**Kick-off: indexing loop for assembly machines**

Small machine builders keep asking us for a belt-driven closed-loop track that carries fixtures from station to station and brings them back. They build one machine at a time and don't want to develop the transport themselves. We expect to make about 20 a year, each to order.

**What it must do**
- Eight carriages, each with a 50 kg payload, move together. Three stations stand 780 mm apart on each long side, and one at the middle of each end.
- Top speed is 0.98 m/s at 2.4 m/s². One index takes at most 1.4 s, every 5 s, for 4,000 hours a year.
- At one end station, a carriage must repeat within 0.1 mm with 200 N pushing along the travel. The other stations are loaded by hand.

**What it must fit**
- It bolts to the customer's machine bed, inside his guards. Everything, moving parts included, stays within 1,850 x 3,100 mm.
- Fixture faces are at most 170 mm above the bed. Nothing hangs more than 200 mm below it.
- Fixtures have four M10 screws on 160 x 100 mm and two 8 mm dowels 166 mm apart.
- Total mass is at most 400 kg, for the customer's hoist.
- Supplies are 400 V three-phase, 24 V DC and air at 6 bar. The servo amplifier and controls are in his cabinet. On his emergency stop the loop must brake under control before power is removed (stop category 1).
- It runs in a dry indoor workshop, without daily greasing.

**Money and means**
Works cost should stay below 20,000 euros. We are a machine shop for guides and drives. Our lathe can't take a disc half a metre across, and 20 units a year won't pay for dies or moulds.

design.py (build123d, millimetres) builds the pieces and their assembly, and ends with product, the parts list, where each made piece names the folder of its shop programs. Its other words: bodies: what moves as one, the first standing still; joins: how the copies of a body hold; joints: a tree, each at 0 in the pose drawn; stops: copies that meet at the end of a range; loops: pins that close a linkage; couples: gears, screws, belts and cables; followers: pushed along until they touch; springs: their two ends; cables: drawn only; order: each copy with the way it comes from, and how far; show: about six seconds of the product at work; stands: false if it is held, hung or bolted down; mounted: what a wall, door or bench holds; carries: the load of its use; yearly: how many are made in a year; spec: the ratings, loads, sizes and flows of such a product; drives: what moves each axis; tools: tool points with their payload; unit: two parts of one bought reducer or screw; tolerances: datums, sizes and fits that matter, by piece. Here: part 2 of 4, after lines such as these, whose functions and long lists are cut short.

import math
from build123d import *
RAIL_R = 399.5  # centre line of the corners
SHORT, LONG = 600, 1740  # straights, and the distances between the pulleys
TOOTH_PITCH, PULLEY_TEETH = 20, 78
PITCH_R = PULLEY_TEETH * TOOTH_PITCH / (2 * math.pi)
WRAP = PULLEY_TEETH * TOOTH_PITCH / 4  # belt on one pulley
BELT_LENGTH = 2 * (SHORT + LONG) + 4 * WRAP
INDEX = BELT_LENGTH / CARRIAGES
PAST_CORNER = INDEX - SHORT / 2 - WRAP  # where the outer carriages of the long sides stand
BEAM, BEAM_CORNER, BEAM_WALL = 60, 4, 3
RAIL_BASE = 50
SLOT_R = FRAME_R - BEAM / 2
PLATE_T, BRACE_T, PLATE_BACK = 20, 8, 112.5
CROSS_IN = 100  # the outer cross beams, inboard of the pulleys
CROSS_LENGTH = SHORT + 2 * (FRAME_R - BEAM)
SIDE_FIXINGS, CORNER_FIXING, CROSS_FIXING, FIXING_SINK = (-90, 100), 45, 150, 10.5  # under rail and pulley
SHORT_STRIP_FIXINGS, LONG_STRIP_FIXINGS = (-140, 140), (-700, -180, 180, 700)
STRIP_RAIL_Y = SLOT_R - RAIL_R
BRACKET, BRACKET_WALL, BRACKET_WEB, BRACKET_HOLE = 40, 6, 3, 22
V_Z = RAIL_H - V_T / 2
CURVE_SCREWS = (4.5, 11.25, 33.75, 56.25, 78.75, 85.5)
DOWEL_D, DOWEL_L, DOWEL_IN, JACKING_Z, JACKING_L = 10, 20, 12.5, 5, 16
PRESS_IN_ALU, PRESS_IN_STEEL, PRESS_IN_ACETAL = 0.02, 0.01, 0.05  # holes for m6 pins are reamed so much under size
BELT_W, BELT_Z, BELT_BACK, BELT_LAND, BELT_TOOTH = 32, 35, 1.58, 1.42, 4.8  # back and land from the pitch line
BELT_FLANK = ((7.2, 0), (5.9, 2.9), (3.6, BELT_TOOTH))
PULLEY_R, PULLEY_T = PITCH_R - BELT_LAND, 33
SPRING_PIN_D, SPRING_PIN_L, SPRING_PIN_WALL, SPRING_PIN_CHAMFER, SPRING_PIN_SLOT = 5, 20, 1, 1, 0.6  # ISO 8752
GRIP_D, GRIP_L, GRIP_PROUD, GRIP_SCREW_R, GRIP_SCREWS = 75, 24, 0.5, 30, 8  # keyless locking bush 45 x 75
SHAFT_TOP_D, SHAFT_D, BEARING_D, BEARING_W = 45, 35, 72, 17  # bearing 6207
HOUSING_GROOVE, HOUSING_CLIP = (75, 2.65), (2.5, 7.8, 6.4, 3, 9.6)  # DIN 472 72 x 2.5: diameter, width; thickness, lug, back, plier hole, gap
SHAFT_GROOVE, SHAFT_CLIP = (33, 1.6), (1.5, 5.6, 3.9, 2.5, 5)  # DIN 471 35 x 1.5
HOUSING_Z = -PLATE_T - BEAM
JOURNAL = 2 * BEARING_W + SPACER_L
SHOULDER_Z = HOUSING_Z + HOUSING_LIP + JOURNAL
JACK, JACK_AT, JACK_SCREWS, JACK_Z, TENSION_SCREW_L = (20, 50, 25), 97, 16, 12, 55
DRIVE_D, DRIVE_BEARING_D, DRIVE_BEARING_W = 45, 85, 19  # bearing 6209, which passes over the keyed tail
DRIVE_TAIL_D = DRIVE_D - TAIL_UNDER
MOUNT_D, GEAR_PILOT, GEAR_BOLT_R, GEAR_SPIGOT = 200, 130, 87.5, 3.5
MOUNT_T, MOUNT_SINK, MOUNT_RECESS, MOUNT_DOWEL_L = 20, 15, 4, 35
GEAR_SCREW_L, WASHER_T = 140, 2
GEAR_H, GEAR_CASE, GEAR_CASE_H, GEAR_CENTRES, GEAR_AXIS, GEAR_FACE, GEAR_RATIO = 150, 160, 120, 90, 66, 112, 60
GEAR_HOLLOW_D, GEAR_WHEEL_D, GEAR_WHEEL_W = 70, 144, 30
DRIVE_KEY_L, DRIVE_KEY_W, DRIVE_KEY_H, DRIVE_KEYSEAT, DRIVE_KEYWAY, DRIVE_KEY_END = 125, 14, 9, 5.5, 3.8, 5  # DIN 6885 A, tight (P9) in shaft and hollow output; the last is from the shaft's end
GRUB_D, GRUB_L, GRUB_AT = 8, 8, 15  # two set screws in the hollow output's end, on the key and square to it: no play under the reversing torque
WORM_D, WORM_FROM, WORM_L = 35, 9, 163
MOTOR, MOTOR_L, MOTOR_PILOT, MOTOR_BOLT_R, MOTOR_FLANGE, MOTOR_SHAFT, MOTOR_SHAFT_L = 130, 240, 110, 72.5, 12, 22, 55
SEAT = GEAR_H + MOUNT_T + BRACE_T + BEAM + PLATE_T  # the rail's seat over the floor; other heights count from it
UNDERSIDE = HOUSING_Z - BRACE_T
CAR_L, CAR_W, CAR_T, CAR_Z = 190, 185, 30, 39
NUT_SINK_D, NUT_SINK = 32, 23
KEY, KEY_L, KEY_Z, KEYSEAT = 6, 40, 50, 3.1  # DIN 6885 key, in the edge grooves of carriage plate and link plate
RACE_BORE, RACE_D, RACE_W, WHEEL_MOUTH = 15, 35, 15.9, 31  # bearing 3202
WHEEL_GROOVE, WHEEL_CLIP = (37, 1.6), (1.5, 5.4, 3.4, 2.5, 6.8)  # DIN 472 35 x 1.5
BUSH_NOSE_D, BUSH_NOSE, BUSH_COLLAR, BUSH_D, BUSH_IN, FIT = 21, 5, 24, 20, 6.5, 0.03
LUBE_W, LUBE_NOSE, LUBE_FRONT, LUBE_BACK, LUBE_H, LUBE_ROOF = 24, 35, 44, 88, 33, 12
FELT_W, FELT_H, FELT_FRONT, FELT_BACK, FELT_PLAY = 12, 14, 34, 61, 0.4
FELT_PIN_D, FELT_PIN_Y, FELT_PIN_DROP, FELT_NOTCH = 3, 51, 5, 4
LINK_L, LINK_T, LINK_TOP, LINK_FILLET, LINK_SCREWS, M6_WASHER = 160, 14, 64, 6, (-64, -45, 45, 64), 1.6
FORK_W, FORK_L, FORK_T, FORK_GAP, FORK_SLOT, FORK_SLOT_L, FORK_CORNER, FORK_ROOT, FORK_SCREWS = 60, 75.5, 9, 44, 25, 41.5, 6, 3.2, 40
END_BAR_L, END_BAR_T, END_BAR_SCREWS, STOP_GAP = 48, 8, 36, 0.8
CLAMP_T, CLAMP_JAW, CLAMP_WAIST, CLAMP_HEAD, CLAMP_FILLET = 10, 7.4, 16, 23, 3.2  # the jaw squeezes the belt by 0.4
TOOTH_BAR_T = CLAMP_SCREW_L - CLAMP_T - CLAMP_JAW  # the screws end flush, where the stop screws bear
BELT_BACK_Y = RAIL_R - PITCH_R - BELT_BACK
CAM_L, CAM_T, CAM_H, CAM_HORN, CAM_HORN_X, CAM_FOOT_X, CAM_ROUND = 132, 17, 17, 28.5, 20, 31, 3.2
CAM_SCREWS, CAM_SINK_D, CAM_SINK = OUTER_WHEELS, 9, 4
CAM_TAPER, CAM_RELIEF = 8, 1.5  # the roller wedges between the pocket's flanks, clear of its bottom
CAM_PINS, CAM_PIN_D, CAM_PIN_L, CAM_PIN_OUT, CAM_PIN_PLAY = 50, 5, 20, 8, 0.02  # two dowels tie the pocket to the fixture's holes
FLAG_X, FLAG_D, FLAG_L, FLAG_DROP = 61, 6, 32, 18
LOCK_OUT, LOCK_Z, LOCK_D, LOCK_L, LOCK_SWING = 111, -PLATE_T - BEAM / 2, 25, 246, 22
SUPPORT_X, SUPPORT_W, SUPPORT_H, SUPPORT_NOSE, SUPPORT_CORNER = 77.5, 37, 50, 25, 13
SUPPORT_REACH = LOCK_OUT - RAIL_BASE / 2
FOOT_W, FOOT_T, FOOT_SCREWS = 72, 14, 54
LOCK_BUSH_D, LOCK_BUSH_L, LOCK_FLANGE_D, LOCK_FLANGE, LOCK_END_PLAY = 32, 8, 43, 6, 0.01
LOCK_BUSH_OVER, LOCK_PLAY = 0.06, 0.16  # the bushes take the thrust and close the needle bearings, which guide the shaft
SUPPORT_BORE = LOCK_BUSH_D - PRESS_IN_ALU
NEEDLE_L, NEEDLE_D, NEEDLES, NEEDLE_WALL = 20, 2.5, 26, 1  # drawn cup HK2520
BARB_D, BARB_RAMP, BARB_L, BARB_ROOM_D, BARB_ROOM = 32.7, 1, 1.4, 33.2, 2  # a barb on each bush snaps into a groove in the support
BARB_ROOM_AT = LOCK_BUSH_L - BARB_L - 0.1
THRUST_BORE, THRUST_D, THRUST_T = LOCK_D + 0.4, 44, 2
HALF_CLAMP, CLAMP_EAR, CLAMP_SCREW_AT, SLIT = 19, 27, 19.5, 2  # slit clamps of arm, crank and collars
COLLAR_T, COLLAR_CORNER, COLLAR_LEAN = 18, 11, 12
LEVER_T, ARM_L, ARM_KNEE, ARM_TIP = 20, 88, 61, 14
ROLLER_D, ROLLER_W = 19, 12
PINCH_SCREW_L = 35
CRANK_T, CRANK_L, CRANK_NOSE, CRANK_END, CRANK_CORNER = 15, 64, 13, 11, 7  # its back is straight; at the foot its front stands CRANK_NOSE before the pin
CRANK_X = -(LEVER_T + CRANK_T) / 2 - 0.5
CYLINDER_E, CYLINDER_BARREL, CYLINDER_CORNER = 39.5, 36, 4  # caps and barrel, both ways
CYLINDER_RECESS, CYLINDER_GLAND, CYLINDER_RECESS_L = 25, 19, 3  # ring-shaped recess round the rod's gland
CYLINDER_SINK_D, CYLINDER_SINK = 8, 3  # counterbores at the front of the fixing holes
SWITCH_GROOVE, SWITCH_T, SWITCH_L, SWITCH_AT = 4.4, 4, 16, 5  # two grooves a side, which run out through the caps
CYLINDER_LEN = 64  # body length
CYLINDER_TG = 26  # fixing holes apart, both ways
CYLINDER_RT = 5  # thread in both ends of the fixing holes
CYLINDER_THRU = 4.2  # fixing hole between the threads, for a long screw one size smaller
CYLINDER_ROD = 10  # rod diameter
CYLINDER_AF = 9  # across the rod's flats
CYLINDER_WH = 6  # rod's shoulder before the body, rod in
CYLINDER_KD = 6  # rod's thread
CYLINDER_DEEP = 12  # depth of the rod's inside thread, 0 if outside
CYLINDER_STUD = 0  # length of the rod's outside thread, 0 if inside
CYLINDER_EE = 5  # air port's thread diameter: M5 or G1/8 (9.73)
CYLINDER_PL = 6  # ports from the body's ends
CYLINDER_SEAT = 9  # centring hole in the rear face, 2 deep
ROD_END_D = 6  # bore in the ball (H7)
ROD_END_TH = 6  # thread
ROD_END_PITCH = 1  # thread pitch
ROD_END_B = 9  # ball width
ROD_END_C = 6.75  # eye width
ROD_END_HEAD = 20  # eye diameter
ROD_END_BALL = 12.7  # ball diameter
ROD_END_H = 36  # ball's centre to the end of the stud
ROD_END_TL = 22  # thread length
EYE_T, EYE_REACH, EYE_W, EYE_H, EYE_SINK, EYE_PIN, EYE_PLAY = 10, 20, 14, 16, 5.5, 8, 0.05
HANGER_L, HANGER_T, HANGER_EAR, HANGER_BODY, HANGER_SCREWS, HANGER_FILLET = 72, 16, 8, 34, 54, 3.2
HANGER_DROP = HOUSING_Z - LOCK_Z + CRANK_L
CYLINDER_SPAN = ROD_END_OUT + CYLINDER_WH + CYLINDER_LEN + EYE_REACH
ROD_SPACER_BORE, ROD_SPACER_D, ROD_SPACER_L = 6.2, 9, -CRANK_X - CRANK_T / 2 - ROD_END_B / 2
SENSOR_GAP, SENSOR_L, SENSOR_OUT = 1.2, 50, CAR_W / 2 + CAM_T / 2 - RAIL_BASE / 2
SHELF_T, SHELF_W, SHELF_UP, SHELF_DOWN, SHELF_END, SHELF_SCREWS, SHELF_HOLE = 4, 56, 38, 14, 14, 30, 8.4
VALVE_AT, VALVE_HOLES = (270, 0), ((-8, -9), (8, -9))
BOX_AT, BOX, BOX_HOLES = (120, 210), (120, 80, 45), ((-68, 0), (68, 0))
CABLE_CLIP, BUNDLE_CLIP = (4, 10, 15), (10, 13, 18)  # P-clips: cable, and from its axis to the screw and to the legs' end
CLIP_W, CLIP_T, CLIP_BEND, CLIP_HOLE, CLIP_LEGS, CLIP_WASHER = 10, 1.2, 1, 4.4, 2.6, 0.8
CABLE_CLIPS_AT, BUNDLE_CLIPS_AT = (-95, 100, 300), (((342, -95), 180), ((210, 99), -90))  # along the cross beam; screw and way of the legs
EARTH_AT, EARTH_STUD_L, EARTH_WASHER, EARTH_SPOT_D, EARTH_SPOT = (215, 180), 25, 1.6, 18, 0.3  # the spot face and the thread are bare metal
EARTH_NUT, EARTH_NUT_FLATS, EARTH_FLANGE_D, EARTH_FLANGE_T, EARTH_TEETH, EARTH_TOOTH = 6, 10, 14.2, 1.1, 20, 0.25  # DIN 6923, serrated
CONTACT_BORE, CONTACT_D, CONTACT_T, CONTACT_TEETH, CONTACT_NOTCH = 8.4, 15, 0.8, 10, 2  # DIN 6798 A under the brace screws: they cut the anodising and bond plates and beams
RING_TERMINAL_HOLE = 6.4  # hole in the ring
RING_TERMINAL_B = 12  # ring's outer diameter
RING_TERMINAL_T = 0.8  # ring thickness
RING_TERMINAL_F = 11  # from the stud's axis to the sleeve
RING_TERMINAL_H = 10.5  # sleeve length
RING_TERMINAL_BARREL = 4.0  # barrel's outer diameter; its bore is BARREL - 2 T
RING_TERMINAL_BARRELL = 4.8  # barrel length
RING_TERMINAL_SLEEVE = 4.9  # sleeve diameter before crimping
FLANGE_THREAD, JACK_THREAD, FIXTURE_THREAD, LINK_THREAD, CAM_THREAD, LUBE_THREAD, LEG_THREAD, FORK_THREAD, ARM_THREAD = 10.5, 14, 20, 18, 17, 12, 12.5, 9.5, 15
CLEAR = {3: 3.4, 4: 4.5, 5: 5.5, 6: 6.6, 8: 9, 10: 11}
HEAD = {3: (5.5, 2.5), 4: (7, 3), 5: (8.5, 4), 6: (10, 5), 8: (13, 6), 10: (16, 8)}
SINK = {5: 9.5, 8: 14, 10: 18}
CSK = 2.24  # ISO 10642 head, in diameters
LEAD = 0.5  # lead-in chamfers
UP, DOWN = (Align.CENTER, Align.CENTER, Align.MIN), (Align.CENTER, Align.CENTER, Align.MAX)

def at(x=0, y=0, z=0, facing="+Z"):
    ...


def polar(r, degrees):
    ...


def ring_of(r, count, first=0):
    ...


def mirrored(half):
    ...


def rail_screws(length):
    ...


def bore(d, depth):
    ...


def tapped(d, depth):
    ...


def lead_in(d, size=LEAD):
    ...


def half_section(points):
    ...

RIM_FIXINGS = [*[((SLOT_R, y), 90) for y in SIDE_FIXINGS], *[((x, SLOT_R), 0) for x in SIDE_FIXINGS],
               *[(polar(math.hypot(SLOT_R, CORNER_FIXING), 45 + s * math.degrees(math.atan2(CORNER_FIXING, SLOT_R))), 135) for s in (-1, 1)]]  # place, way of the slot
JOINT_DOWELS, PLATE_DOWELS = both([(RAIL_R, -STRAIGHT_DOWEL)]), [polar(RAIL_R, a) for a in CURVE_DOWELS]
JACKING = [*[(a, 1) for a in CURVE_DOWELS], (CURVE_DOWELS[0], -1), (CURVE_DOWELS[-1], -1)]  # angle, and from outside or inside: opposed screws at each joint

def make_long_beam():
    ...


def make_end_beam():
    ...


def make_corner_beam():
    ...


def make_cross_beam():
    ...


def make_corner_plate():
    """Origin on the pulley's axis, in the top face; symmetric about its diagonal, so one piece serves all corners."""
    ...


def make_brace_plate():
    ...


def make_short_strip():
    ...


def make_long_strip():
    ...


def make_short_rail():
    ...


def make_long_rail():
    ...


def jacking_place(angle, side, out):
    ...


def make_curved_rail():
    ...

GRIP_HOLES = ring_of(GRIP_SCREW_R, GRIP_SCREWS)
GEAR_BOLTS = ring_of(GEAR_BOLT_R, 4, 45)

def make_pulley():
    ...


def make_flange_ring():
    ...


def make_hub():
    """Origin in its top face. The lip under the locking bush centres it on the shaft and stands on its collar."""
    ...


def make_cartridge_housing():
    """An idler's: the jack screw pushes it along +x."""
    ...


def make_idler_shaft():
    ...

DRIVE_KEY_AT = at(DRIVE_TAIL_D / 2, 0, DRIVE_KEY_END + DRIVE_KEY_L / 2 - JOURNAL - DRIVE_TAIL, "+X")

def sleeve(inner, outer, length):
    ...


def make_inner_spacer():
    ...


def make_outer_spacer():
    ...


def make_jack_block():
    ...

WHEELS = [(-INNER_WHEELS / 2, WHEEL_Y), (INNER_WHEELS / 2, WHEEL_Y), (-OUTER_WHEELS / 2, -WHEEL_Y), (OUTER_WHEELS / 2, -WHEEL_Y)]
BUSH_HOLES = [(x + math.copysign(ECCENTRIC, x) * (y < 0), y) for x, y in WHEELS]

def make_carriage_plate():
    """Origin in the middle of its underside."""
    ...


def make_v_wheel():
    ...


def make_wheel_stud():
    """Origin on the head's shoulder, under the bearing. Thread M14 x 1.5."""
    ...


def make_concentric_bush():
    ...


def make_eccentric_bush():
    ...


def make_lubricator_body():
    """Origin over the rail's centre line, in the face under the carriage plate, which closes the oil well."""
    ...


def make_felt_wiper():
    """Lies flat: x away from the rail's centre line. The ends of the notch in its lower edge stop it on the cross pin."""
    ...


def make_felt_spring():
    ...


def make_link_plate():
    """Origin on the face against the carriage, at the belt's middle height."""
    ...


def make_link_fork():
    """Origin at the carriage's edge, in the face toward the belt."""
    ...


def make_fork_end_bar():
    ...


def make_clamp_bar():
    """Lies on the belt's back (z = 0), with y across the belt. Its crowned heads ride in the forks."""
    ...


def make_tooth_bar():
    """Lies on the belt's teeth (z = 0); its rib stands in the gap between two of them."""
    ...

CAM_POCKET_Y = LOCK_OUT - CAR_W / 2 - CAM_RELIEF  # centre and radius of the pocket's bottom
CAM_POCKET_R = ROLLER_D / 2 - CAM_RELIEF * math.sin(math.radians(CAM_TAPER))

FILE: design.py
def make_lock_cam():
    """Origin on the face against the carriage, in its underside; the pocket opens toward -y."""
    (tx, ty), (dx, dy) = polar(CAM_POCKET_R, CAM_TAPER), polar(CAM_HORN, CAM_TAPER - 90)
    with BuildPart() as cam:
        with BuildSketch() as outline:
            Polygon(*mirrored([(CAM_HORN_X, -CAM_HORN), (CAM_FOOT_X, -CAM_T), (CAM_L / 2, -CAM_T), (CAM_L / 2, 0)]), align=None)
            with Locations((0, -CAM_POCKET_Y)):
                Circle(CAM_POCKET_R, mode=Mode.SUBTRACT)
                Polygon(*mirrored([(tx + dx, ty + dy), (tx, ty)]), align=None, mode=Mode.SUBTRACT)
            fillet([v for v in outline.vertices() if abs(v.Y + CAM_HORN) < 0.01], CAM_ROUND)
            fillet([v for v in outline.vertices() if abs(abs(v.X) - CAM_FOOT_X) < 0.01], 2 * CAM_ROUND)
        extrude(amount=CAM_H)
        with Locations(*[at(s * CAM_PINS / 2, 0, KEY_Z - CAR_Z, "+Y") for s in (-1, 1)]):
            bore(CAM_PIN_D + CAM_PIN_PLAY, CAM_PIN_OUT + 1)
        with Locations(*[at(s * CAM_SCREWS / 2, -CAM_T, KEY_Z - CAR_Z, "-Y") for s in (-1, 1)]):
            bore(CLEAR[5], CAM_T)
            bore(CAM_SINK_D, CAM_SINK)
        with Locations(*[(s * FLAG_X, -CAM_T / 2, CAM_H) for s in (-1, 1)]):
            bore(FLAG_D - PRESS_IN_STEEL, CAM_H)
    return cam.part


# ---------------------------------------------------------------- station lock: the shaft runs along x, the beam lies toward +y
def make_lock_support():
    half, cut = SUPPORT_H / 2, SUPPORT_CORNER
    with BuildPart() as support:
        with BuildSketch(Plane.YZ):
            Polygon((SUPPORT_REACH, -half), (SUPPORT_REACH, half), (cut - SUPPORT_NOSE, half), (-SUPPORT_NOSE, half - cut), (-SUPPORT_NOSE, cut - half), (cut - SUPPORT_NOSE, -half), align=None)
            Circle(SUPPORT_BORE / 2, mode=Mode.SUBTRACT)
        extrude(amount=SUPPORT_W / 2, both=True)
        with Locations((0, SUPPORT_REACH - FOOT_T / 2, 0)):
            Box(FOOT_W, FOOT_T, SUPPORT_H)
        with Locations(*[at(s * FOOT_SCREWS / 2, SUPPORT_REACH, 0, "+Y") for s in (-1, 1)]):
            bore(CLEAR[8], FOOT_T)
        with Locations(at(SUPPORT_W / 2, 0, 0, "+X"), at(-SUPPORT_W / 2, 0, 0, "-X")):
            lead_in(SUPPORT_BORE)
            with Locations((0, 0, -BARB_ROOM_AT)):
                bore(BARB_ROOM_D, BARB_ROOM)
    return support.part


def make_lock_bush():
    inner, r = (LOCK_D + LOCK_PLAY) / 2, (LOCK_BUSH_D + LOCK_BUSH_OVER) / 2
    with BuildPart() as bush:
        revolve(half_section([(inner, -LOCK_BUSH_L), (r - LEAD, -LOCK_BUSH_L), (BARB_D / 2, BARB_RAMP - LOCK_BUSH_L), (BARB_D / 2, BARB_L - LOCK_BUSH_L), (r, BARB_L - LOCK_BUSH_L),
                              (r, 0), (LOCK_FLANGE_D / 2, 0), (LOCK_FLANGE_D / 2, LOCK_FLANGE - LEAD), (LOCK_FLANGE_D / 2 - LEAD, LOCK_FLANGE), (inner, LOCK_FLANGE)]), Axis.Z)
    return bush.part


def make_thrust_washer():
    return sleeve(THRUST_BORE, THRUST_D, THRUST_T)


def make_lock_shaft():
    """Hardened and ground h6 as sold: the needles run on it."""
    with BuildPart() as shaft:
        Cylinder(LOCK_D / 2, LOCK_L)
        chamfer(shaft.edges().filter_by(GeomType.CIRCLE), 2 * LEAD)
    return shaft.part


def slit_clamp(thickness, side):
    """Bore, slit and screw hole of a piece that is clamped to the lock shaft; the slit runs toward side * z."""
    with Locations(at(thickness / 2, 0, 0, "+X")):
        bore(LOCK_D, thickness)
    with Locations((0, 0, side * CLAMP_EAR / 2)):
        Box(thickness, SLIT, CLAMP_EAR, mode=Mode.SUBTRACT)
    with Locations(at(0, -HALF_CLAMP, side * CLAMP_SCREW_AT, "-Y")):
        bore(CLEAR[6], HALF_CLAMP)
        bore(6, 2 * HALF_CLAMP)


def make_shaft_collar():
    w, cut = HALF_CLAMP, COLLAR_CORNER
    with BuildPart() as collar:
        with BuildSketch(Plane.YZ):
            Polygon(*mirrored([(w - cut, -w), (w, cut - w), (w, CLAMP_EAR)]), align=None)
        extrude(amount=COLLAR_T / 2, both=True)
        slit_clamp(COLLAR_T, 1)
    return collar.part


def make_lock_arm():
    with BuildPart() as arm:
        with BuildSketch(Plane.YZ):
            Polygon(*mirrored([(HALF_CLAMP, -CLAMP_EAR), (HALF_CLAMP, ARM_KNEE), (ARM_TIP / 2, ARM_L)]), align=None)
        extrude(amount=LEVER_T / 2, both=True)
        with BuildSketch(Plane.XZ):
            Polygon(*mirrored([(LEVER_T / 2, -CLAMP_EAR), (LEVER_T / 2, ARM_KNEE), (ARM_TIP / 2, ARM_L)]), align=None)
        extrude(amount=HALF_CLAMP, both=True, mode=Mode.INTERSECT)
        slit_clamp(LEVER_T, -1)
        with Locations((0, 0, ARM_L)):
            tapped(6, ARM_THREAD)
    return arm.part


def make_lock_crank():
    foot = -CRANK_L - CRANK_END
    with BuildPart() as crank:
        with BuildSketch(Plane.YZ) as outline:
            Polygon((-CRANK_NOSE, foot), (HALF_CLAMP, foot), (HALF_CLAMP, CLAMP_EAR), (-HALF_CLAMP, CLAMP_EAR), (-HALF_CLAMP, 0), align=None)
            chamfer(outline.vertices().group_by(Axis.Y)[0], CRANK_CORNER)
        extrude(amount=CRANK_T / 2, both=True)
        slit_clamp(CRANK_T, 1)
        with Locations(at(CRANK_T / 2, 0, -CRANK_L, "+X")):
            bore(6, CRANK_T)
    return crank.part


def make_rod_end_spacer():
    return sleeve(ROD_SPACER_BORE, ROD_SPACER_D, ROD_SPACER_L)


CYLINDER_CORNERS = [(sx * CYLINDER_TG / 2, sy * CYLINDER_TG / 2) for sx in (-1, 1) for sy in (-1, 1)]


def make_cylinder_eye():
    """Origin on the cylinder's rear face; the pin runs along x."""
    with BuildPart() as eye:
        with BuildSketch():
            RectangleRounded(CYLINDER_E, CYLINDER_E, 4)
        extrude(amount=EYE_T)
        Box(EYE_W, EYE_H, EYE_REACH + EYE_H / 2, align=UP)
        with Locations(at(EYE_W / 2, 0, EYE_REACH, "+X")):
            bore(EYE_PIN + EYE_PLAY, EYE_W)
        with Locations(*[(x, y, EYE_T) for x, y in CYLINDER_CORNERS]):
            bore(CLEAR[5], EYE_T)
            bore(SINK[5], EYE_SINK)
    return eye.part


def make_cylinder_hanger():
    """Origin on the beam's underside."""
    foot, gap = -HANGER_DROP - HANGER_T / 2, EYE_W / 2 + 0.1
    with BuildPart() as hanger:
        with BuildSketch(Plane.XZ) as outline:
            Polygon(*mirrored([(gap, foot + 2 * EYE_H), (gap, foot), (HANGER_BODY / 2, foot), (HANGER_BODY / 2, -HANGER_EAR), (HANGER_L / 2, -HANGER_EAR), (HANGER_L / 2, 0)]), align=None)
            fillet([v for v in outline.vertices() if foot + 1 < v.Y < -1 and abs(v.X) < HANGER_L / 2 - 1], HANGER_FILLET)
        extrude(amount=HANGER_T / 2, both=True)
        with Locations(*[(s * HANGER_SCREWS / 2, 0) for s in (-1, 1)]):
            bore(CLEAR[8], HANGER_EAR)
        with Locations(at(HANGER_BODY / 2, 0, -HANGER_DROP, "+X")):
            bore(EYE_PIN - PRESS_IN_STEEL, HANGER_BODY)
    return hanger.part


def make_sensor_bracket():
    """Origin on the beam's slot; the shelf stands out toward -y."""
    t, reach = SHELF_T, SENSOR_OUT + SHELF_END
    with BuildPart() as bracket:
        with BuildSketch(Plane.YZ) as section:
            Polygon((0, -SHELF_DOWN), (0, SHELF_UP), (-reach, SHELF_UP), (-reach, SHELF_UP - t), (-t, SHELF_UP - t), (-t, -SHELF_DOWN), align=None)
            fillet(section.vertices().sort_by_distance((0, SHELF_UP))[0], 2 * t)
            fillet([v for v in section.vertices() if abs(v.X + t) + abs(v.Y - SHELF_UP + t) < 0.01], t)
        extrude(amount=SHELF_W / 2, both=True)
        with Locations(*[at(s * SHELF_SCREWS / 2, 0, 0, "+Y") for s in (-1, 1)]):
            bore(CLEAR[8], t)
        with Locations((0, -SENSOR_OUT, SHELF_UP)):
            bore(SHELF_HOLE, t)
    return bracket.part


# ---------------------------------------------------------------- bought parts
def hex_socket(key, top, depth):
    with BuildSketch(Plane.XY.offset(top)) as socket:
        RegularPolygon(key / 2, 6, major_radius=False)
    extrude(socket.sketch, amount=-depth, mode=Mode.SUBTRACT)


def make_cap_screw(d, length):
    head, key = HEAD[d]
    with BuildPart() as screw:
        revolve(half_section([(0, -length), (d / 2, -length), (d / 2, 0), (head / 2, 0), (head / 2, 0.9 * d), (head / 2 - 0.1 * d, d), (0, d)]), Axis.Z)
        hex_socket(key, d, 0.55 * d)
    return screw.part


def make_countersunk_screw(d, length):
    with BuildPart() as screw:
        revolve(half_section([(0, -length), (d / 2, -length), (d / 2, (1 - CSK) * d / 2), (CSK * d / 2, 0), (0, 0)]), Axis.Z)
        hex_socket(0.6 * d, 0, 0.44 * d)
    return screw.part


def make_hexagon_bolt(d, length, flats, head):
    with BuildPart() as bolt:
        with BuildSketch():
            RegularPolygon(flats / 2, 6, major_radius=False)
        extrude(amount=head)
        Cylinder(d / 2, length, align=DOWN)
    return bolt.part


def make_set_screw(d, length):
    with BuildPart() as screw:
        Cylinder(d / 2, length, align=DOWN)
        hex_socket(d / 2, 0, 0.6 * d)
    return screw.part


def make_nut(d, flats, height):
    with BuildPart() as nut:
        with BuildSketch():
            RegularPolygon(flats / 2, 6, major_radius=False)
            Circle(d / 2, mode=Mode.SUBTRACT)
        extrude(amount=height)
    return nut.part


def make_flange_nut():
    """DIN 6923 M6, with teeth under its flange."""
    r = EARTH_FLANGE_D / 2
    with BuildPart() as nut:
        add(make_nut(6, EARTH_NUT_FLATS, EARTH_NUT))
        revolve(half_section([(3, 0), (r, 0), (r, EARTH_FLANGE_T), (3, 2.5 * EARTH_FLANGE_T)]), Axis.Z)
        with BuildSketch():
            with PolarLocations(r, EARTH_TEETH):
                Rectangle(0.8 * r, 0.8)
        extrude(amount=EARTH_TOOTH, mode=Mode.SUBTRACT)
    return nut.part


def make_contact_washer():
    """DIN 6798 A, drawn flat."""
    with BuildPart() as washer:
        with BuildSketch():
            Circle(CONTACT_D / 2)
            Circle(CONTACT_BORE / 2, mode=Mode.SUBTRACT)
            with PolarLocations(CONTACT_D / 2, CONTACT_TEETH):
                Rectangle(2 * CONTACT_NOTCH, CONTACT_T, mode=Mode.SUBTRACT)
        extrude(amount=CONTACT_T)
    return washer.part


def make_pin(d, length):
    with BuildPart() as pin:
        Cylinder(d / 2, length, align=UP)
        chamfer(pin.edges().filter_by(GeomType.CIRCLE), 0.1 * d)
    return pin.part


def make_spring_pin():
    with BuildPart() as pin:
        with Locations((0, 0, -SPRING_PIN_L / 2)):
            Cylinder(SPRING_PIN_D / 2, SPRING_PIN_L)
            chamfer(pin.edges().filter_by(GeomType.CIRCLE), SPRING_PIN_CHAMFER, 0.5 * SPRING_PIN_WALL)
            Cylinder(SPRING_PIN_D / 2 - SPRING_PIN_WALL, SPRING_PIN_L, mode=Mode.SUBTRACT)
        with Locations((0, -SPRING_PIN_D / 2, -SPRING_PIN_L / 2)):
            Box(SPRING_PIN_SLOT, SPRING_PIN_D, SPRING_PIN_L, mode=Mode.SUBTRACT)
    return pin.part


def make_key(length, width, height):
    with BuildPart() as key:
        with BuildSketch():
            SlotOverall(length, width)
        extrude(amount=height)
    return key.part


def make_bore_circlip(groove, thickness, lug, back, hole, gap):
    """DIN 472, sprung into its groove; it thins toward its lugs."""
    outer = groove / 2
    reach, across = outer - lug + hole, gap / 2 + hole
    turn = math.asin(across / reach)
    with BuildPart() as ring:
        with BuildSketch() as flat:
            Circle(outer + back)
            with Locations((0, -0.2 * back)):
                Circle(outer - 0.8 * back, mode=Mode.SUBTRACT)
            with Locations(Rot(Z=math.degrees(turn)) * Pos(-gap / 4, -outer)):
                Rectangle(2 * hole + gap / 2, 2 * lug)
            mirror(about=Plane.YZ)
            Circle(outer, mode=Mode.INTERSECT)
            Rectangle(gap, 2 * outer, align=(Align.CENTER, Align.MAX), mode=Mode.SUBTRACT)
            fillet(flat.vertices(), 0.2 * back)
            with Locations(*[(s * across, -reach * math.cos(turn)) for s in (-1, 1)]):
                Circle(hole / 2, mode=Mode.SUBTRACT)
        extrude(amount=thickness)
    return ring.part


def make_shaft_circlip(groove, thickness, lug, back, hole, gap):
    """DIN 471, sprung into its groove."""
    inner, across = groove / 2, gap / 2 + hole
    with BuildPart() as ring:
        with BuildSketch() as flat:
            with Locations((0, 0.2 * back)):
                Circle(inner + 0.8 * back)
            with Locations((-across, -0.6 * inner), (across, -0.6 * inner)):
                Rectangle(2 * hole, inner + lug, align=(Align.CENTER, Align.MAX))
            Circle(inner + lug, mode=Mode.INTERSECT)
            Circle(inner, mode=Mode.SUBTRACT)
            Rectangle(gap, inner + 2 * lug, align=(Align.CENTER, Align.MAX), mode=Mode.SUBTRACT)
            fillet(flat.vertices(), 0.15 * back)
            with Locations(*[(s * across, -math.sqrt((inner + lug - hole) ** 2 - across**2)) for s in (-1, 1)]):
                Circle(hole / 2, mode=Mode.SUBTRACT)
        extrude(amount=thickness)
    return ring.part


def make_bearing(inner, outer, width):
    """Inner ring, and outer ring with balls and seals."""
    part, lip = inner / 2 + (outer - inner) * 0.16, outer / 2 - (outer - inner) * 0.13
    with BuildPart() as ring:
        revolve(half_section([(part + 0.03, 0.5), (lip, 0.5), (lip, 0), (outer / 2, 0), (outer / 2, width), (lip, width), (lip, width - 0.5), (part + 0.03, width - 0.5)]), Axis.Z)
    return sleeve(inner, 2 * part, width), ring.part


def make_needle_bearing():
    """Drawn cup, and needles in their cage."""
    middle, room = (LOCK_D + NEEDLE_D) / 2, NEEDLE_L - 2 * NEEDLE_WALL
    with BuildPart() as cup:
        Cylinder(LOCK_BUSH_D / 2, NEEDLE_L)
        fillet(cup.edges().filter_by(GeomType.CIRCLE), 0.8 * NEEDLE_WALL)
        Cylinder(LOCK_BUSH_D / 2 - NEEDLE_WALL, room, mode=Mode.SUBTRACT)
        Cylinder(LOCK_D / 2 + 0.2 * NEEDLE_D, NEEDLE_L, mode=Mode.SUBTRACT)
    with BuildPart() as needles:
        Cylinder(middle + 0.25 * NEEDLE_D, room - 0.2)
        Cylinder(middle - 0.2 * NEEDLE_D, room, mode=Mode.SUBTRACT)
        with PolarLocations(middle, NEEDLES):
            Cylinder(NEEDLE_D / 2 - 0.01, room - 0.4 * NEEDLE_D - 0.6)
    return cup.part, needles.part


def make_slot_nut():
    with BuildPart() as nut:
        with BuildSketch(Plane.YZ):
            Polygon(*mirrored([(4.35, -6.4), (6.75, -4), (6.75, 0), (3.9, 0), (3.9, 1.2)]), align=None)
        extrude(amount=11, both=True)
        Cylinder(4, 16, mode=Mode.SUBTRACT)
    return nut.part


def make_angle_bracket():
    """Die-cast, with a web above and below; its faces lie along +x and +y."""
    with BuildPart() as bracket:
        with BuildSketch():
            Polygon((0, 0), (BRACKET, 0), (BRACKET, BRACKET_WALL), (BRACKET_WALL, BRACKET), (0, BRACKET), align=None)
        extrude(amount=BRACKET / 2, both=True)
        with Locations((BRACKET_WALL + BRACKET / 2, BRACKET_WALL + BRACKET / 2, 0)):
            Box(BRACKET, BRACKET, BRACKET - 2 * BRACKET_WEB, mode=Mode.SUBTRACT)
        with Locations(at(BRACKET_HOLE, BRACKET_WALL, 0, "+Y"), at(BRACKET_WALL, BRACKET_HOLE, 0, "+X")):
            bore(CLEAR[8], BRACKET_WALL)
    return bracket.part


def make_locking_bush():
    with BuildPart() as bush:
        Cylinder(GRIP_D / 2, GRIP_L, align=DOWN)
        bore(SHAFT_TOP_D, GRIP_L)
        with Locations(*GRIP_HOLES):
            bore(8, GRIP_L)
    return bush.part


def belt_point(s, inward):
    """The point s along the pitch line, anticlockwise from the middle of the near side, and inward of it."""
    s = (s + SHORT / 2) % BELT_LENGTH
    for k, (run, across) in enumerate([(SHORT, LONG), (LONG, SHORT)] * 2):
        if s <= run + WRAP:
            dx, dy = polar(PITCH_R - inward, math.degrees(max(s - run, 0) / PITCH_R) - 90)
            x, y = min(s, run) - run / 2 + dx, dy - across / 2
            c, n = polar(1, 90 * k)
            return x * c - y * n, x * n + y * c
        s -= run + WRAP


def make_belt():
    back = PITCH_R + BELT_BACK
    tooth = [*[(-t, d) for t, d in BELT_FLANK], *reversed(BELT_FLANK)]
    with BuildPart() as belt:
        with BuildSketch():
            RectangleRounded(SHORT + 2 * back, LONG + 2 * back, back)
            Polygon(*[belt_point((k + 0.5) * TOOTH_PITCH + t, BELT_LAND + d) for k in range(round(BELT_LENGTH / TOOTH_PITCH)) for t, d in tooth], align=None, mode=Mode.SUBTRACT)
        extrude(amount=BELT_W / 2, both=True)
    return belt.part


WORM = at(-GEAR_CENTRES, GEAR_FACE, -GEAR_AXIS, "+Y")  # the motor's face on the gearbox
MOTOR_BOLTS = ring_of(MOTOR_BOLT_R, 4, 45)


def make_gearbox_case():
    """Origin in the face against the mount; four screws go through it from below."""
    with BuildPart() as case:
        Cylinder(GEAR_PILOT / 2, GEAR_SPIGOT, align=UP)
        with BuildSketch():
            RectangleRounded(GEAR_CASE, GEAR_CASE, 18)
        extrude(amount=-GEAR_CASE_H)
        with Locations(WORM):
            Box(90, 80, GEAR_FACE + GEAR_CASE / 2, align=DOWN)
            Box(MOTOR, MOTOR, 16, align=DOWN)
            bore(MOTOR_PILOT, 6)
            bore(MOTOR_SHAFT + 6, WORM_FROM)
            with Locations((0, 0, 0.1 - WORM_FROM)):
                bore(WORM_D + 0.1, WORM_L + 0.2)
            with Locations(*MOTOR_BOLTS):
                bore(8, 16)
        with Locations(*GEAR_BOLTS):
            bore(CLEAR[10], GEAR_CASE_H)
        Cylinder((GEAR_HOLLOW_D + 0.1) / 2, 2 * GEAR_H, mode=Mode.SUBTRACT)
        with Locations((0, 0, -GEAR_AXIS)):
            Cylinder(GEAR_WHEEL_D / 2 + 1, GEAR_WHEEL_W + 0.1, mode=Mode.SUBTRACT)
    return case.part


def grub_places(*radii):
    return [at(radii[0], 0, GRUB_AT - GEAR_H, "+X"), at(0, radii[-1], GRUB_AT - GEAR_H, "+Y")]


def make_gearbox_output():
    with BuildPart() as wheel:
        Cylinder(GEAR_HOLLOW_D / 2, GEAR_H, align=DOWN)
        with Locations((0, 0, -GEAR_AXIS)):
            Cylinder(GEAR_WHEEL_D / 2, GEAR_WHEEL_W)
        bore(DRIVE_D, GEAR_H)
        lead_in(DRIVE_D)
        Box(DRIVE_D / 2 + DRIVE_KEYWAY, DRIVE_KEY_W, GEAR_H, align=(Align.MIN, Align.CENTER, Align.MAX), mode=Mode.SUBTRACT)
        with Locations(*grub_places(GEAR_HOLLOW_D / 2)):
            bore(GRUB_D, GEAR_HOLLOW_D / 2)
    return wheel.part


def make_gearbox_worm():
    """Origin in the motor's face; the hollow end takes the motor's keyed shaft."""
    with BuildPart() as worm:
        with Locations((0, 0, -WORM_FROM)):
            Cylinder(WORM_D / 2, WORM_L, align=DOWN)
        bore(MOTOR_SHAFT + FIT, MOTOR_SHAFT_L + 2)
        with Locations((MOTOR_SHAFT / 2, 0, 0)):
            Box(5.6, 6, MOTOR_SHAFT_L + 2, align=DOWN, mode=Mode.SUBTRACT)
    return worm.part


MOTOR_PLUGS = (170, 215)  # power with brake, encoder


def make_motor_stator():
    """Origin in its flange; the shaft points to -z."""
    with BuildPart() as motor:
        Cylinder(MOTOR_PILOT / 2 - FIT / 2, 5, align=DOWN)
        with BuildSketch():
            RectangleRounded(MOTOR, MOTOR, 8)
        extrude(amount=MOTOR_FLANGE)
        with BuildSketch() as frame:
            Rectangle(MOTOR, MOTOR)
            chamfer(frame.vertices(), 42)
        extrude(amount=MOTOR_L)
        with Locations(*[at(MOTOR / 2, 0, z, "+X") for z in MOTOR_PLUGS]):
            Cylinder(14, 30, align=UP)
        with Locations(*[(x, y, MOTOR_FLANGE) for x, y in MOTOR_BOLTS]):
            bore(CLEAR[8], MOTOR_FLANGE)
        Cylinder(MOTOR_SHAFT / 2 + 0.05, 2 * (MOTOR_L - 20), mode=Mode.SUBTRACT)
        with Locations((0, 0, 29.9)):
            Cylinder(36.5, 120.2, align=UP, mode=Mode.SUBTRACT)
    return motor.part


def make_motor_rotor():
    with BuildPart() as rotor:
        with Locations((0, 0, -MOTOR_SHAFT_L)):
            Cylinder(MOTOR_SHAFT / 2, MOTOR_SHAFT_L + MOTOR_L - 21, align=UP)
        with Locations((0, 0, 30)):
            Cylinder(36, 120, align=UP)
        with Locations((MOTOR_SHAFT / 2, 0, 5 - MOTOR_SHAFT_L)):
            Box(5, 6, 40, align=UP)  # key
    return rotor.part


def make_compact_cylinder_body():
    """Two square caps on a slimmer barrel; the air ports face -y."""
    cap = 2 * CYLINDER_PL
    with BuildPart() as body:
        for z, side, height in ((0, CYLINDER_E, cap), (cap, CYLINDER_BARREL, CYLINDER_LEN - 2 * cap), (CYLINDER_LEN - cap, CYLINDER_E, cap)):
            with BuildSketch(Plane.XY.offset(z)):
                RectangleRounded(side, side, CYLINDER_CORNER)
            extrude(amount=height)
        with BuildSketch():
            with PolarLocations(CYLINDER_BARREL / 2 - SWITCH_T, 3, 0, 270):
                with Locations((0, -SWITCH_AT), (0, SWITCH_AT)):
                    Rectangle(2 * SWITCH_T, SWITCH_GROOVE, align=(Align.MIN, Align.CENTER))
        extrude(amount=CYLINDER_LEN, mode=Mode.SUBTRACT)
        with Locations(*[at(x, y, 0, "-Z") for x, y in CYLINDER_CORNERS]):
            bore(CYLINDER_THRU, CYLINDER_LEN)
            bore(CYLINDER_RT, 2 * CYLINDER_RT)
        with Locations(at(facing="-Z")):
            bore(CYLINDER_SEAT, 2)
        with Locations(*[at(0, -CYLINDER_E / 2, z, "-Y") for z in (CYLINDER_PL, CYLINDER_LEN - CYLINDER_PL)]):
            bore(CYLINDER_EE, 4.5)
        with BuildSketch(Plane.XY.offset(CYLINDER_LEN)):
            Circle(CYLINDER_RECESS / 2)
            Circle(CYLINDER_GLAND / 2, mode=Mode.SUBTRACT)
        extrude(amount=-CYLINDER_RECESS_L, mode=Mode.SUBTRACT)
        with Locations((0, 0, CYLINDER_LEN)):
            bore(CYLINDER_ROD + 0.2, CYLINDER_LEN - cap)
            bore(CYLINDER_ROD + 4, 1)  # the rod seal's seat
            with Locations(*CYLINDER_CORNERS):
                bore(CYLINDER_SINK_D, CYLINDER_SINK)
    return body.part

def make_compact_cylinder_rod():
    top = CYLINDER_LEN + CYLINDER_WH
    low, high = (Align.CENTER, Align.CENTER, Align.MIN), (Align.CENTER, Align.CENTER, Align.MAX)
    with BuildPart() as rod:
        with Locations((0, 0, top)):
            Cylinder(CYLINDER_ROD / 2, top - 2 * CYLINDER_PL - 0.5, align=high)
        chamfer(rod.faces().sort_by(Axis.Z)[-1].edges(), 0.5)
        with Locations((CYLINDER_AF / 2 + 5, 0, top), (-CYLINDER_AF / 2 - 5, 0, top)):
            Box(10, CYLINDER_ROD, CYLINDER_WH - 1, align=high, mode=Mode.SUBTRACT)  # flats for a spanner
        with Locations((0, 0, top)):
            if CYLINDER_STUD:
                Cylinder(CYLINDER_KD / 2, CYLINDER_STUD, align=low)
            else:
                Cylinder(CYLINDER_KD / 2, CYLINDER_DEEP, align=high, mode=Mode.SUBTRACT)
    return rod.part


def make_rod_end_body():
    with BuildPart() as body:
        with Locations(Location((0, 0, 0), (90, 0, 0))):
            Cylinder(ROD_END_HEAD / 2, ROD_END_C)
        fillet(body.edges().filter_by(GeomType.CIRCLE), ROD_END_C * 0.15)
        with BuildSketch(Plane.XZ):  # half of the neck and stud, turned about z
            with BuildLine():
                Polyline((0, -ROD_END_BALL / 4 - ROD_END_HEAD / 4), (ROD_END_TH * 0.58, -ROD_END_BALL / 4 - ROD_END_HEAD / 4), (ROD_END_TH * 0.56, -ROD_END_HEAD / 2 - ROD_END_PITCH), (ROD_END_TH / 2, ROD_END_TL - ROD_END_H), (ROD_END_TH / 2, ROD_END_PITCH - ROD_END_H), (ROD_END_TH / 2 - ROD_END_PITCH * 0.7, -ROD_END_H), (0, -ROD_END_H), close=True)
            make_face()
        revolve(axis=Axis.Z)
        with Locations(Location((0, ROD_END_C / 2, 0), (90, 0, 0)), Location((0, -ROD_END_C / 2, 0), (90, 0, 0))):
            Cylinder(ROD_END_BALL * 0.35 + ROD_END_HEAD * 0.15, ROD_END_C * 0.1, mode=Mode.SUBTRACT)  # the race lies a little below the eye's faces
        Sphere(ROD_END_BALL / 2 + 0.03, mode=Mode.SUBTRACT)
    return body.part


def make_rod_end_ball():
    with BuildPart() as ball:
        Sphere(ROD_END_BALL / 2)
        Box(ROD_END_BALL, ROD_END_B, ROD_END_BALL, mode=Mode.INTERSECT)
        with Locations(Location((0, 0, 0), (90, 0, 0))):
            Cylinder(ROD_END_D / 2, ROD_END_B, mode=Mode.SUBTRACT)
    return ball.part


def make_roller():
    """Inner ring with its end washers, and the tyre."""
    with BuildPart() as inner:
        revolve(half_section([(3, 0), (7, 0), (7, 0.9), (5, 0.9), (5, ROLLER_W - 0.9), (7, ROLLER_W - 0.9), (7, ROLLER_W), (3, ROLLER_W)]), Axis.Z)
    with BuildPart() as tyre:
        with Locations((0, 0, ROLLER_W / 2)):
            Cylinder(ROLLER_D / 2, ROLLER_W - 1.9)
            chamfer(tyre.edges().filter_by(GeomType.CIRCLE), LEAD)
            Cylinder(5.02, ROLLER_W, mode=Mode.SUBTRACT)
    return inner.part, tyre.part


def make_fitting(thread, length, flats):
    with BuildPart() as fitting:
        Cylinder(flats / 2 - 0.1, 16, align=UP)
        with BuildSketch():
            RegularPolygon(flats / 2, 6, major_radius=False)
        extrude(amount=4)
        Cylinder(thread / 2, length, align=DOWN)
        with Locations((0, 0, 16)):
            bore(4.2, 13)
            bore(2.5, 16 + length)
    return fitting.part


G18 = (9.728, 0.907)  # G1/8
VALVE_PORTS = [(-9.5, 1), (9.5, 1), (0, -1), (-16, -1), (16, -1)]  # two outlets, the supply, two exhausts


def make_valve():
    with BuildPart() as valve:
        Box(60, 27, 18, align=UP)
        with Locations((49, 0, 0)):
            Box(38, 22, 18, align=UP)  # pilot and coil
        with Locations((56, 22, 0)):
            Box(16, 24, 16, align=UP)  # plug
        with Locations(*[at(x, 13.5 * side, 9, "+Y" if side > 0 else "-Y") for x, side in VALVE_PORTS]):
            bore(G18[0], 8)
        with Locations(*[(x, y, 18) for x, y in VALVE_HOLES]):
            bore(3.3, 18)
    return valve.part


def make_silencer():
    with BuildPart() as silencer:
        Cylinder(G18[0] / 2, 6, align=DOWN)
        Cone(6, 4, 15, align=UP)
    return silencer.part


BOX_PORTS = (-45, -27, -9, 9, 27, 45)


def make_connector_box():
    with BuildPart() as box:
        Box(*BOX, align=UP)
        fillet(box.edges().filter_by(Axis.Z), 6)
        Box(BOX[0] + 30, 16, 4, align=UP)
        with Locations(*[(x, y, 4) for x, y in BOX_HOLES]):
            bore(CLEAR[5], 4)
        with Locations(*[at(x, BOX[1] / 2, BOX[2] / 2, "+Y") for x in BOX_PORTS], at(BOX_PORTS[0], -BOX[1] / 2, BOX[2] / 2, "-Y")):
            Cylinder(7.5, 14, align=UP)  # glands toward motor, valve, switches and earth stud
        with Locations(*[(x, 0, BOX[2]) for x in (-38, 0, 38)]):
            Cylinder(13, 16, align=UP)  # keyed sockets for the cabinet: power, encoder, 24 V and signals
    return box.part


def make_ring_terminal_terminal():
    with BuildPart() as terminal:
        with BuildSketch():
            Circle(RING_TERMINAL_B / 2)
            with Locations((RING_TERMINAL_F / 2 - 0.1, 0)):
                Rectangle(RING_TERMINAL_F - 0.2, 0.85 * RING_TERMINAL_BARREL)  # the neck, which runs into the barrel
            Circle(RING_TERMINAL_HOLE / 2, mode=Mode.SUBTRACT)
        extrude(amount=RING_TERMINAL_T)
        with BuildSketch(Plane.YZ.offset(RING_TERMINAL_F - 0.8)):
            with Locations((0, RING_TERMINAL_BARREL / 2)):
                Circle(RING_TERMINAL_BARREL / 2)
                Circle(RING_TERMINAL_BARREL / 2 - RING_TERMINAL_T, mode=Mode.SUBTRACT)
        extrude(amount=RING_TERMINAL_BARRELL)
    return terminal.part


def make_ring_terminal_sleeve():
    with BuildPart() as sleeve:
        with BuildSketch(Plane.YZ.offset(RING_TERMINAL_F)):
            with Locations((0, RING_TERMINAL_BARREL / 2)):
                Circle(RING_TERMINAL_SLEEVE / 2)
                Circle(RING_TERMINAL_BARREL / 2 + 0.03, mode=Mode.SUBTRACT)
        extrude(amount=RING_TERMINAL_H)
        fillet(sleeve.edges().filter_by(GeomType.CIRCLE).group_by(Axis.X)[-1].sort_by(SortBy.RADIUS)[-1], 0.2)
    return sleeve.part


def make_p_clip(d, screw, end):
    r, b = (d + CLIP_T) / 2, CLIP_BEND + CLIP_T / 2  # to the middle of the band: the loop, the upper leg's bend
    axis, leg = r + CLIP_T / 2, CLIP_LEGS - CLIP_T / 2
    fall = math.degrees(math.asin((axis - leg - b) / (r + b)))
    bend = polar(r + b, fall)[0]
    with BuildPart() as band:
        with BuildLine(Plane.XZ) as path:
            Line((end, CLIP_T / 2), (0, CLIP_T / 2))
            CenterArc((0, axis), r, -90, -270 - fall)
            CenterArc((bend, leg + b), b, 180 - fall, 90 + fall)
            Line((bend, leg), (end, leg))
        with BuildSketch(Plane(origin=(end, 0, CLIP_T / 2), x_dir=(0, 1, 0), z_dir=(-1, 0, 0))):
            Rectangle(CLIP_W, CLIP_T)
        sweep(path=path.line)
        with Locations((screw, 0, CLIP_LEGS)):
            bore(CLIP_HOLE, CLIP_LEGS)
        fillet(band.edges().filter_by(Axis.Z).group_by(Axis.X)[-1], 0.4 * CLIP_W)
    return band.part


def make_proximity_switch():
    with BuildPart() as switch:
        Cylinder(4, SENSOR_L, align=DOWN)
    return switch.part


def make_cylinder_switch():
    with BuildPart() as switch:
        Box(SWITCH_GROOVE, SWITCH_T, SWITCH_L)
    return switch.part


# ---------------------------------------------------------------- places
def corner(k):
    """On a pulley's axis at the rail's seat: near right (driven), far right, far left, near left."""
    sx, sy = [(1, -1), (1, 1), (-1, 1), (-1, -1)][k]
    return Location((sx * SHORT / 2, sy * LONG / 2, SEAT), (0, 0, 90 * k - 90))


def side(k):
    """In the middle of a straight, x the way of travel, y inward: near, right, far, left."""
    return Rot(Z=90 * k) * Pos(0, -(SHORT if k % 2 else LONG) / 2 - RAIL_R, SEAT)


CORNERS, SIDES = [corner(k) for k in range(4)], [side(k) for k in range(4)]
STRAIGHTS = [SHORT, LONG] * 2
STATIONS = [(k, x) for k in range(4) for x in ((-INDEX, 0, INDEX) if k % 2 else (0,))]  # side, place along it
CARS = [SIDES[k] * Pos(X=x) for k, x in STATIONS]
POCKET_LEAD = math.degrees(PAST_CORNER / PITCH_R)
PULLEYS = [Location(c.position, (0, 0, POCKET_LEAD * (-1) ** k)) for k, c in enumerate(CORNERS)]
MID_BEAM = Pos(0, RAIL_R - SLOT_R, LOCK_Z)
CROSS_Y = (CROSS_IN - LONG / 2, 0, LONG / 2 - CROSS_IN)
BEAMS = {**{f"End beam-{k + 1}": SIDES[2 * k] * MID_BEAM for k in range(2)}, **{f"Long beam-{k + 1}": SIDES[2 * k + 1] * MID_BEAM for k in range(2)},
         **{f"Corner beam-{k + 1}": c * Rot(Z=135) * Pos(Y=-RAIL_R) * MID_BEAM for k, c in enumerate(CORNERS)},
         **{f"Cross beam-{k + 1}": Pos(0, y, SEAT + LOCK_Z) for k, y in enumerate(CROSS_Y)}}
BRACKETS = [Location((sx * CROSS_LENGTH / 2, y + sy * BEAM / 2, SEAT + LOCK_Z), (0, 0, {(-1, 1): 0, (1, 1): 90, (1, -1): 180, (-1, -1): 270}[sx, sy]))
            for y, ways in zip(CROSS_Y, ((1,), (-1, 1), (-1,))) for sy in ways for sx in (-1, 1)]
LOCK = SIDES[0] * Pos(0, -LOCK_OUT, LOCK_Z)
ARM = LOCK * Rot(X=LOCK_SWING)
CRANK_PIN = LOCK * Pos(Z=-CRANK_L)
BARREL = CRANK_PIN * at(0, CYLINDER_SPAN - EYE_REACH, 0, "-Y")
SWITCHES = [BARREL * Pos(s * SWITCH_AT, (CYLINDER_BARREL - SWITCH_T) / 2, CYLINDER_LEN / 2 + s * (CYLINDER_LEN / 2 - 2 * CYLINDER_PL - SWITCH_L / 2)) for s in (-1, 1)]  # open, locked
HANGER = CRANK_PIN * Pos(0, CYLINDER_SPAN, HANGER_DROP)
COLLAR_X = SUPPORT_X + SUPPORT_W / 2 + LOCK_FLANGE + LOCK_END_PLAY + THRUST_T + COLLAR_T / 2
COLLARS = [LOCK * Pos(X=s * COLLAR_X) * Rot(X=COLLAR_LEAN) for s in (-1, 1)]
PINCHES = [p * at(0, -HALF_CLAMP, s * CLAMP_SCREW_AT, "-Y") for p, s in ((COLLARS[0], 1), (COLLARS[1], 1), (ARM, -1), (LOCK * Pos(X=CRANK_X), 1))]
SHELF = CARS[-1] * Pos(-FLAG_X, -RAIL_BASE / 2, LOCK_Z)
SENSOR = CARS[-1] * Pos(-FLAG_X, -RAIL_BASE / 2 - SENSOR_OUT, CAR_Z - FLAG_DROP - SENSOR_GAP)
MOUNT = CORNERS[0] * Pos(Z=UNDERSIDE)
GEARBOX = Location(MOUNT.position) * Pos(Z=-MOUNT_T)
OUTPUT = PULLEYS[0] * Pos(Z=UNDERSIDE - MOUNT_T)
DRIVE_KEY = PULLEYS[0] * Pos(Z=SHOULDER_Z) * DRIVE_KEY_AT * Pos(Z=-DRIVE_KEYSEAT)
GRUBS = [OUTPUT * p * Pos(Z=GRUB_L) for p in grub_places(DRIVE_TAIL_D / 2 + DRIVE_KEY_H - DRIVE_KEYSEAT, DRIVE_TAIL_D / 2)]
VALVE = CORNERS[0] * Pos(*VALVE_AT, UNDERSIDE) * Rot(Z=90) * Rot(X=180)
CONNECTOR_BOX = CORNERS[0] * Pos(*BOX_AT, UNDERSIDE) * Rot(Z=-90) * Rot(X=180)
EARTH = CORNERS[0] * Pos(*EARTH_AT, UNDERSIDE + EARTH_SPOT) * Rot(Z=90) * Rot(X=180)
CLIP_SEATS = [CORNERS[k] * Pos(*p, UNDERSIDE) * Rot(Z=a) * Rot(X=180) for k, p, a in [*[(3, (x, -CROSS_IN), 90) for x in CABLE_CLIPS_AT[::-1]], *[(0, (-CROSS_IN, y), 0) for y in CABLE_CLIPS_AT[:2]],
                                                                                     *[(0, p, a) for p, a in BUNDLE_CLIPS_AT]]]
CABLE_CLIPS, BUNDLE_CLIPS = [p * Pos(X=-CABLE_CLIP[1]) for p in CLIP_SEATS[:-2]], [p * Pos(X=-BUNDLE_CLIP[1]) for p in CLIP_SEATS[-2:]]
HOUSINGS = [c * Pos(Z=HOUSING_Z) * Rot(Z=90 * (k == 2)) for k, c in enumerate(CORNERS)]  # the idlers' slots run across the frame, along the cross beams
JACKS = [h * Pos(X=-JACK_AT) for h in HOUSINGS[1:]]

# Places on a beam's face where a screw goes into a slot nut: x along the slot, z out of the face
CORNER_SLOTS = [c * Pos(*p) * Rot(Z=a) for k, c in enumerate(CORNERS) for p, a in [*RIM_FIXINGS, ((CROSS_FIXING, -CROSS_IN), 0) if k % 2 else ((-CROSS_IN, CROSS_FIXING), 90)]]
TOP_SLOTS = [p * Pos(Z=-PLATE_T) for p in CORNER_SLOTS] + [s * Pos(x, -STRIP_RAIL_Y, -PLATE_T) for k, s in enumerate(SIDES) for x in (LONG_STRIP_FIXINGS if k % 2 else SHORT_STRIP_FIXINGS)]
BOTTOM_SLOTS = [p * at(0, 0, HOUSING_Z, "-Z") for p in CORNER_SLOTS]
BRACKET_SLOTS = [b * p for b in BRACKETS for p in (at(BRACKET_HOLE, 0, 0, "+Y"), at(0, BRACKET_HOLE, 0, "+X") * Rot(Z=90))]
SUPPORT_SLOTS = [LOCK * at(s * SUPPORT_X + t * FOOT_SCREWS / 2, SUPPORT_REACH, 0, "-Y") for s in (-1, 1) for t in (-1, 1)]
HANGER_SLOTS = [HANGER * at(s * HANGER_SCREWS / 2, 0, 0, "-Z") for s in (-1, 1)]
SHELF_SLOTS = [SHELF * at(s * SHELF_SCREWS / 2, 0, 0, "-Y") for s in (-1, 1)]
SLOTS = TOP_SLOTS + BOTTOM_SLOTS + BRACKET_SLOTS + SUPPORT_SLOTS + HANGER_SLOTS + SHELF_SLOTS

RAIL_SCREWS = [s * Pos(X=x) for s, n in zip(SIDES, STRAIGHTS) for x in rail_screws(n)] + [c * Pos(*polar(RAIL_R, a)) for c in CORNERS for a in CURVE_SCREWS]
DOWELS = [c * Pos(*p) for points in (JOINT_DOWELS, PLATE_DOWELS) for c in CORNERS for p in points]
JACKING_SCREWS = [c * jacking_place(a, side, DOWEL_D / 2 + JACKING_L) for c in CORNERS for a, side in JACKING]
WHEEL_PLACES = [c * Pos(x, y, V_Z) for c in CARS for x, y in WHEELS]
LUBRICATORS = [c * Rot(Z=a) for c in CARS for a in (0, 180)]  # inner, outer
FORKS = [c * Pos(0, CAR_W / 2, BELT_Z) * Rot(Y=a) * Pos(Z=FORK_GAP / 2) for c in CARS for a in (180, 0)]  # lower, upper
END_BARS = [f * at(0, FORK_L, FORK_T / 2, "+Y") for f in FORKS]
CLAMPS = [c * at(0, BELT_BACK_Y, BELT_Z, "+Y") for c in CARS]
CAMS = [c * Pos(0, -CAR_W / 2, CAR_Z) for c in CARS]
FLANGES = [p * Pos(Z=BELT_Z) * Rot(X=a) * Pos(Z=PULLEY_T / 2) for p in PULLEYS for a in (180, 0)]  # lower, upper
CARTRIDGE_BEARINGS = [c * Pos(Z=z) for c in CORNERS[1:] for z in (SHOULDER_Z - JOURNAL, SHOULDER_Z - BEARING_W)]
DRIVE_BEARINGS = [CORNERS[0] * Pos(Z=z) for z in (SHOULDER_Z - JOURNAL, SHOULDER_Z - DRIVE_BEARING_W)]
STOP_BACK = BELT_BACK_Y + CLAMP_JAW + TOOTH_BAR_T + STOP_GAP - CAR_W / 2 - FORK_L

if __name__ == "__main__":
    long_beam, end_beam, corner_beam, cross_beam = make_long_beam(), make_end_beam(), make_corner_beam(), make_cross_beam()
    corner_plate, brace_plate, short_strip, long_strip = make_corner_plate(), make_brace_plate(), make_short_strip(), make_long_strip()
    short_rail, long_rail, curved_rail = make_short_rail(), make_long_rail(), make_curved_rail()
    pulley, flange_ring, hub, locking_bush = make_pulley(), make_flange_ring(), make_hub(), make_locking_bush()
    housing, idler_shaft, inner_spacer, outer_spacer, jack_block = make_cartridge_housing(), make_idler_shaft(), make_inner_spacer(), make_outer_spacer(), make_jack_block()
    carriage_plate, v_wheel, stud, concentric, eccentric = make_carriage_plate(), make_v_wheel(), make_wheel_stud(), make_concentric_bush(), make_eccentric_bush()
    lubricator, felt, link_plate, fork, end_bar = make_lubricator_body(), make_felt_wiper(), make_link_plate(), make_link_fork(), make_fork_end_bar()
    clamp_bar, tooth_bar, cam = make_clamp_bar(), make_tooth_bar(), make_lock_cam()
    felt_spring, felt_pin, cam_pin, m6_washer = make_felt_spring(), make_pin(FELT_PIN_D, LUBE_W), make_pin(CAM_PIN_D, CAM_PIN_L), sleeve(6.4, 12, M6_WASHER)
    support, lock_bush, thrust_washer, collar = make_lock_support(), make_lock_bush(), make_thrust_washer(), make_shaft_collar()
    cap = {size: make_cap_screw(*size) for size in [(3, 25), (4, 10), (4, 16), (4, 20), (5, 10), (5, 12), (5, 25), (6, 16), (6, 25), (6, 30), (6, PINCH_SCREW_L), (8, 16), (8, 20), (8, 25), (10, 30), (10, 90), (10, GEAR_SCREW_L)]}
    flange_screw, fork_screw, jacking_screw = make_countersunk_screw(4, 12), make_countersunk_screw(5, 20), make_set_screw(5, JACKING_L)
    slot_nut, bracket, dowel, flag, edge_key = make_slot_nut(), make_angle_bracket(), make_pin(DOWEL_D, DOWEL_L), make_pin(FLAG_D, FLAG_L), make_key(KEY_L, KEY, KEY)
    shaft_inner, shaft_outer = make_bearing(SHAFT_D, BEARING_D, BEARING_W)
    drive_inner, drive_outer = make_bearing(DRIVE_D, DRIVE_BEARING_D, DRIVE_BEARING_W)
    wheel_inner, wheel_outer = make_bearing(RACE_BORE, RACE_D, RACE_W)
    roller_inner, roller_tyre = make_roller()
    needle_cup, needles = make_needle_bearing()
    housing_clip, shaft_clip, wheel_clip = make_bore_circlip(HOUSING_GROOVE[0], *HOUSING_CLIP), make_shaft_circlip(SHAFT_GROOVE[0], *SHAFT_CLIP), make_bore_circlip(WHEEL_GROOVE[0], *WHEEL_CLIP)
    stud_nut, stud_washer, contact_washer, washer = make_nut(14, 21, 7), sleeve(15, 28, 2.5), make_contact_washer(), sleeve(10.5, 20, WASHER_T)
    stop_nut, jack_nut, sensor_nut, earth_nut = make_nut(4, 7, 2), make_nut(8, 13, 6.8), make_nut(8, 13, 4), make_flange_nut()
    tension_screw, spring_pin, mount_dowel, grub = make_hexagon_bolt(8, TENSION_SCREW_L, 13, 5.3), make_spring_pin(), make_pin(DOWEL_D, MOUNT_DOWEL_L), make_set_screw(GRUB_D, GRUB_L)
    cable_clip, bundle_clip, clip_washer = make_p_clip(*CABLE_CLIP), make_p_clip(*BUNDLE_CLIP), sleeve(4.3, 9, CLIP_WASHER)
    cylinder_fitting, valve_fitting, silencer, cylinder_switch = make_fitting(5, 4, 10), make_fitting(G18[0], 6, 12), make_silencer(), make_cylinder_switch()
    valve_ports = [VALVE * at(x, 13.5 * s, 9, "+Y" if s > 0 else "-Y") for x, s in VALVE_PORTS]
    assembly = Compound(children=[
        *[c * Pos(Z=CAR_Z) * carriage_plate for c in CARS],  # Carriage plate
        *[p * v_wheel for p in WHEEL_PLACES],  # V wheel
        *[p * Pos(Z=-RACE_W / 2) * wheel_outer for p in WHEEL_PLACES],  # Wheel bearing outer ring
        *[p * Pos(Z=-RACE_W / 2) * wheel_inner for p in WHEEL_PLACES],  # Wheel bearing inner ring
        *[p * Pos(Z=RACE_W / 2) * wheel_clip for p in WHEEL_PLACES],  # Wheel circlip
        *[p * Pos(Z=-RACE_W / 2) * stud for p in WHEEL_PLACES],  # Wheel stud
        *[c * Pos(*p, CAR_Z) * concentric for c in CARS for p in BUSH_HOLES[:2]],  # Concentric bush
        *[c * Pos(*p, CAR_Z) * Rot(Z=a) * eccentric for c in CARS for p, a in zip(BUSH_HOLES[2:], (0, 180))],  # Eccentric bush
        *[p * Pos(Z=CAR_Z + CAR_T - NUT_SINK - V_Z) * stud_washer for p in WHEEL_PLACES],  # Stud washer
        *[p * Pos(Z=CAR_Z + CAR_T - NUT_SINK - V_Z + 2.5) * stud_nut for p in WHEEL_PLACES],  # Stud nut
        *[p * Pos(Z=CAR_Z) * lubricator for p in LUBRICATORS],  # Lubricator body
        *[p * Pos(-FELT_W / 2, 0, V_Z) * Rot(Z=90) * Rot(X=90) * felt for p in LUBRICATORS],  # Felt wiper
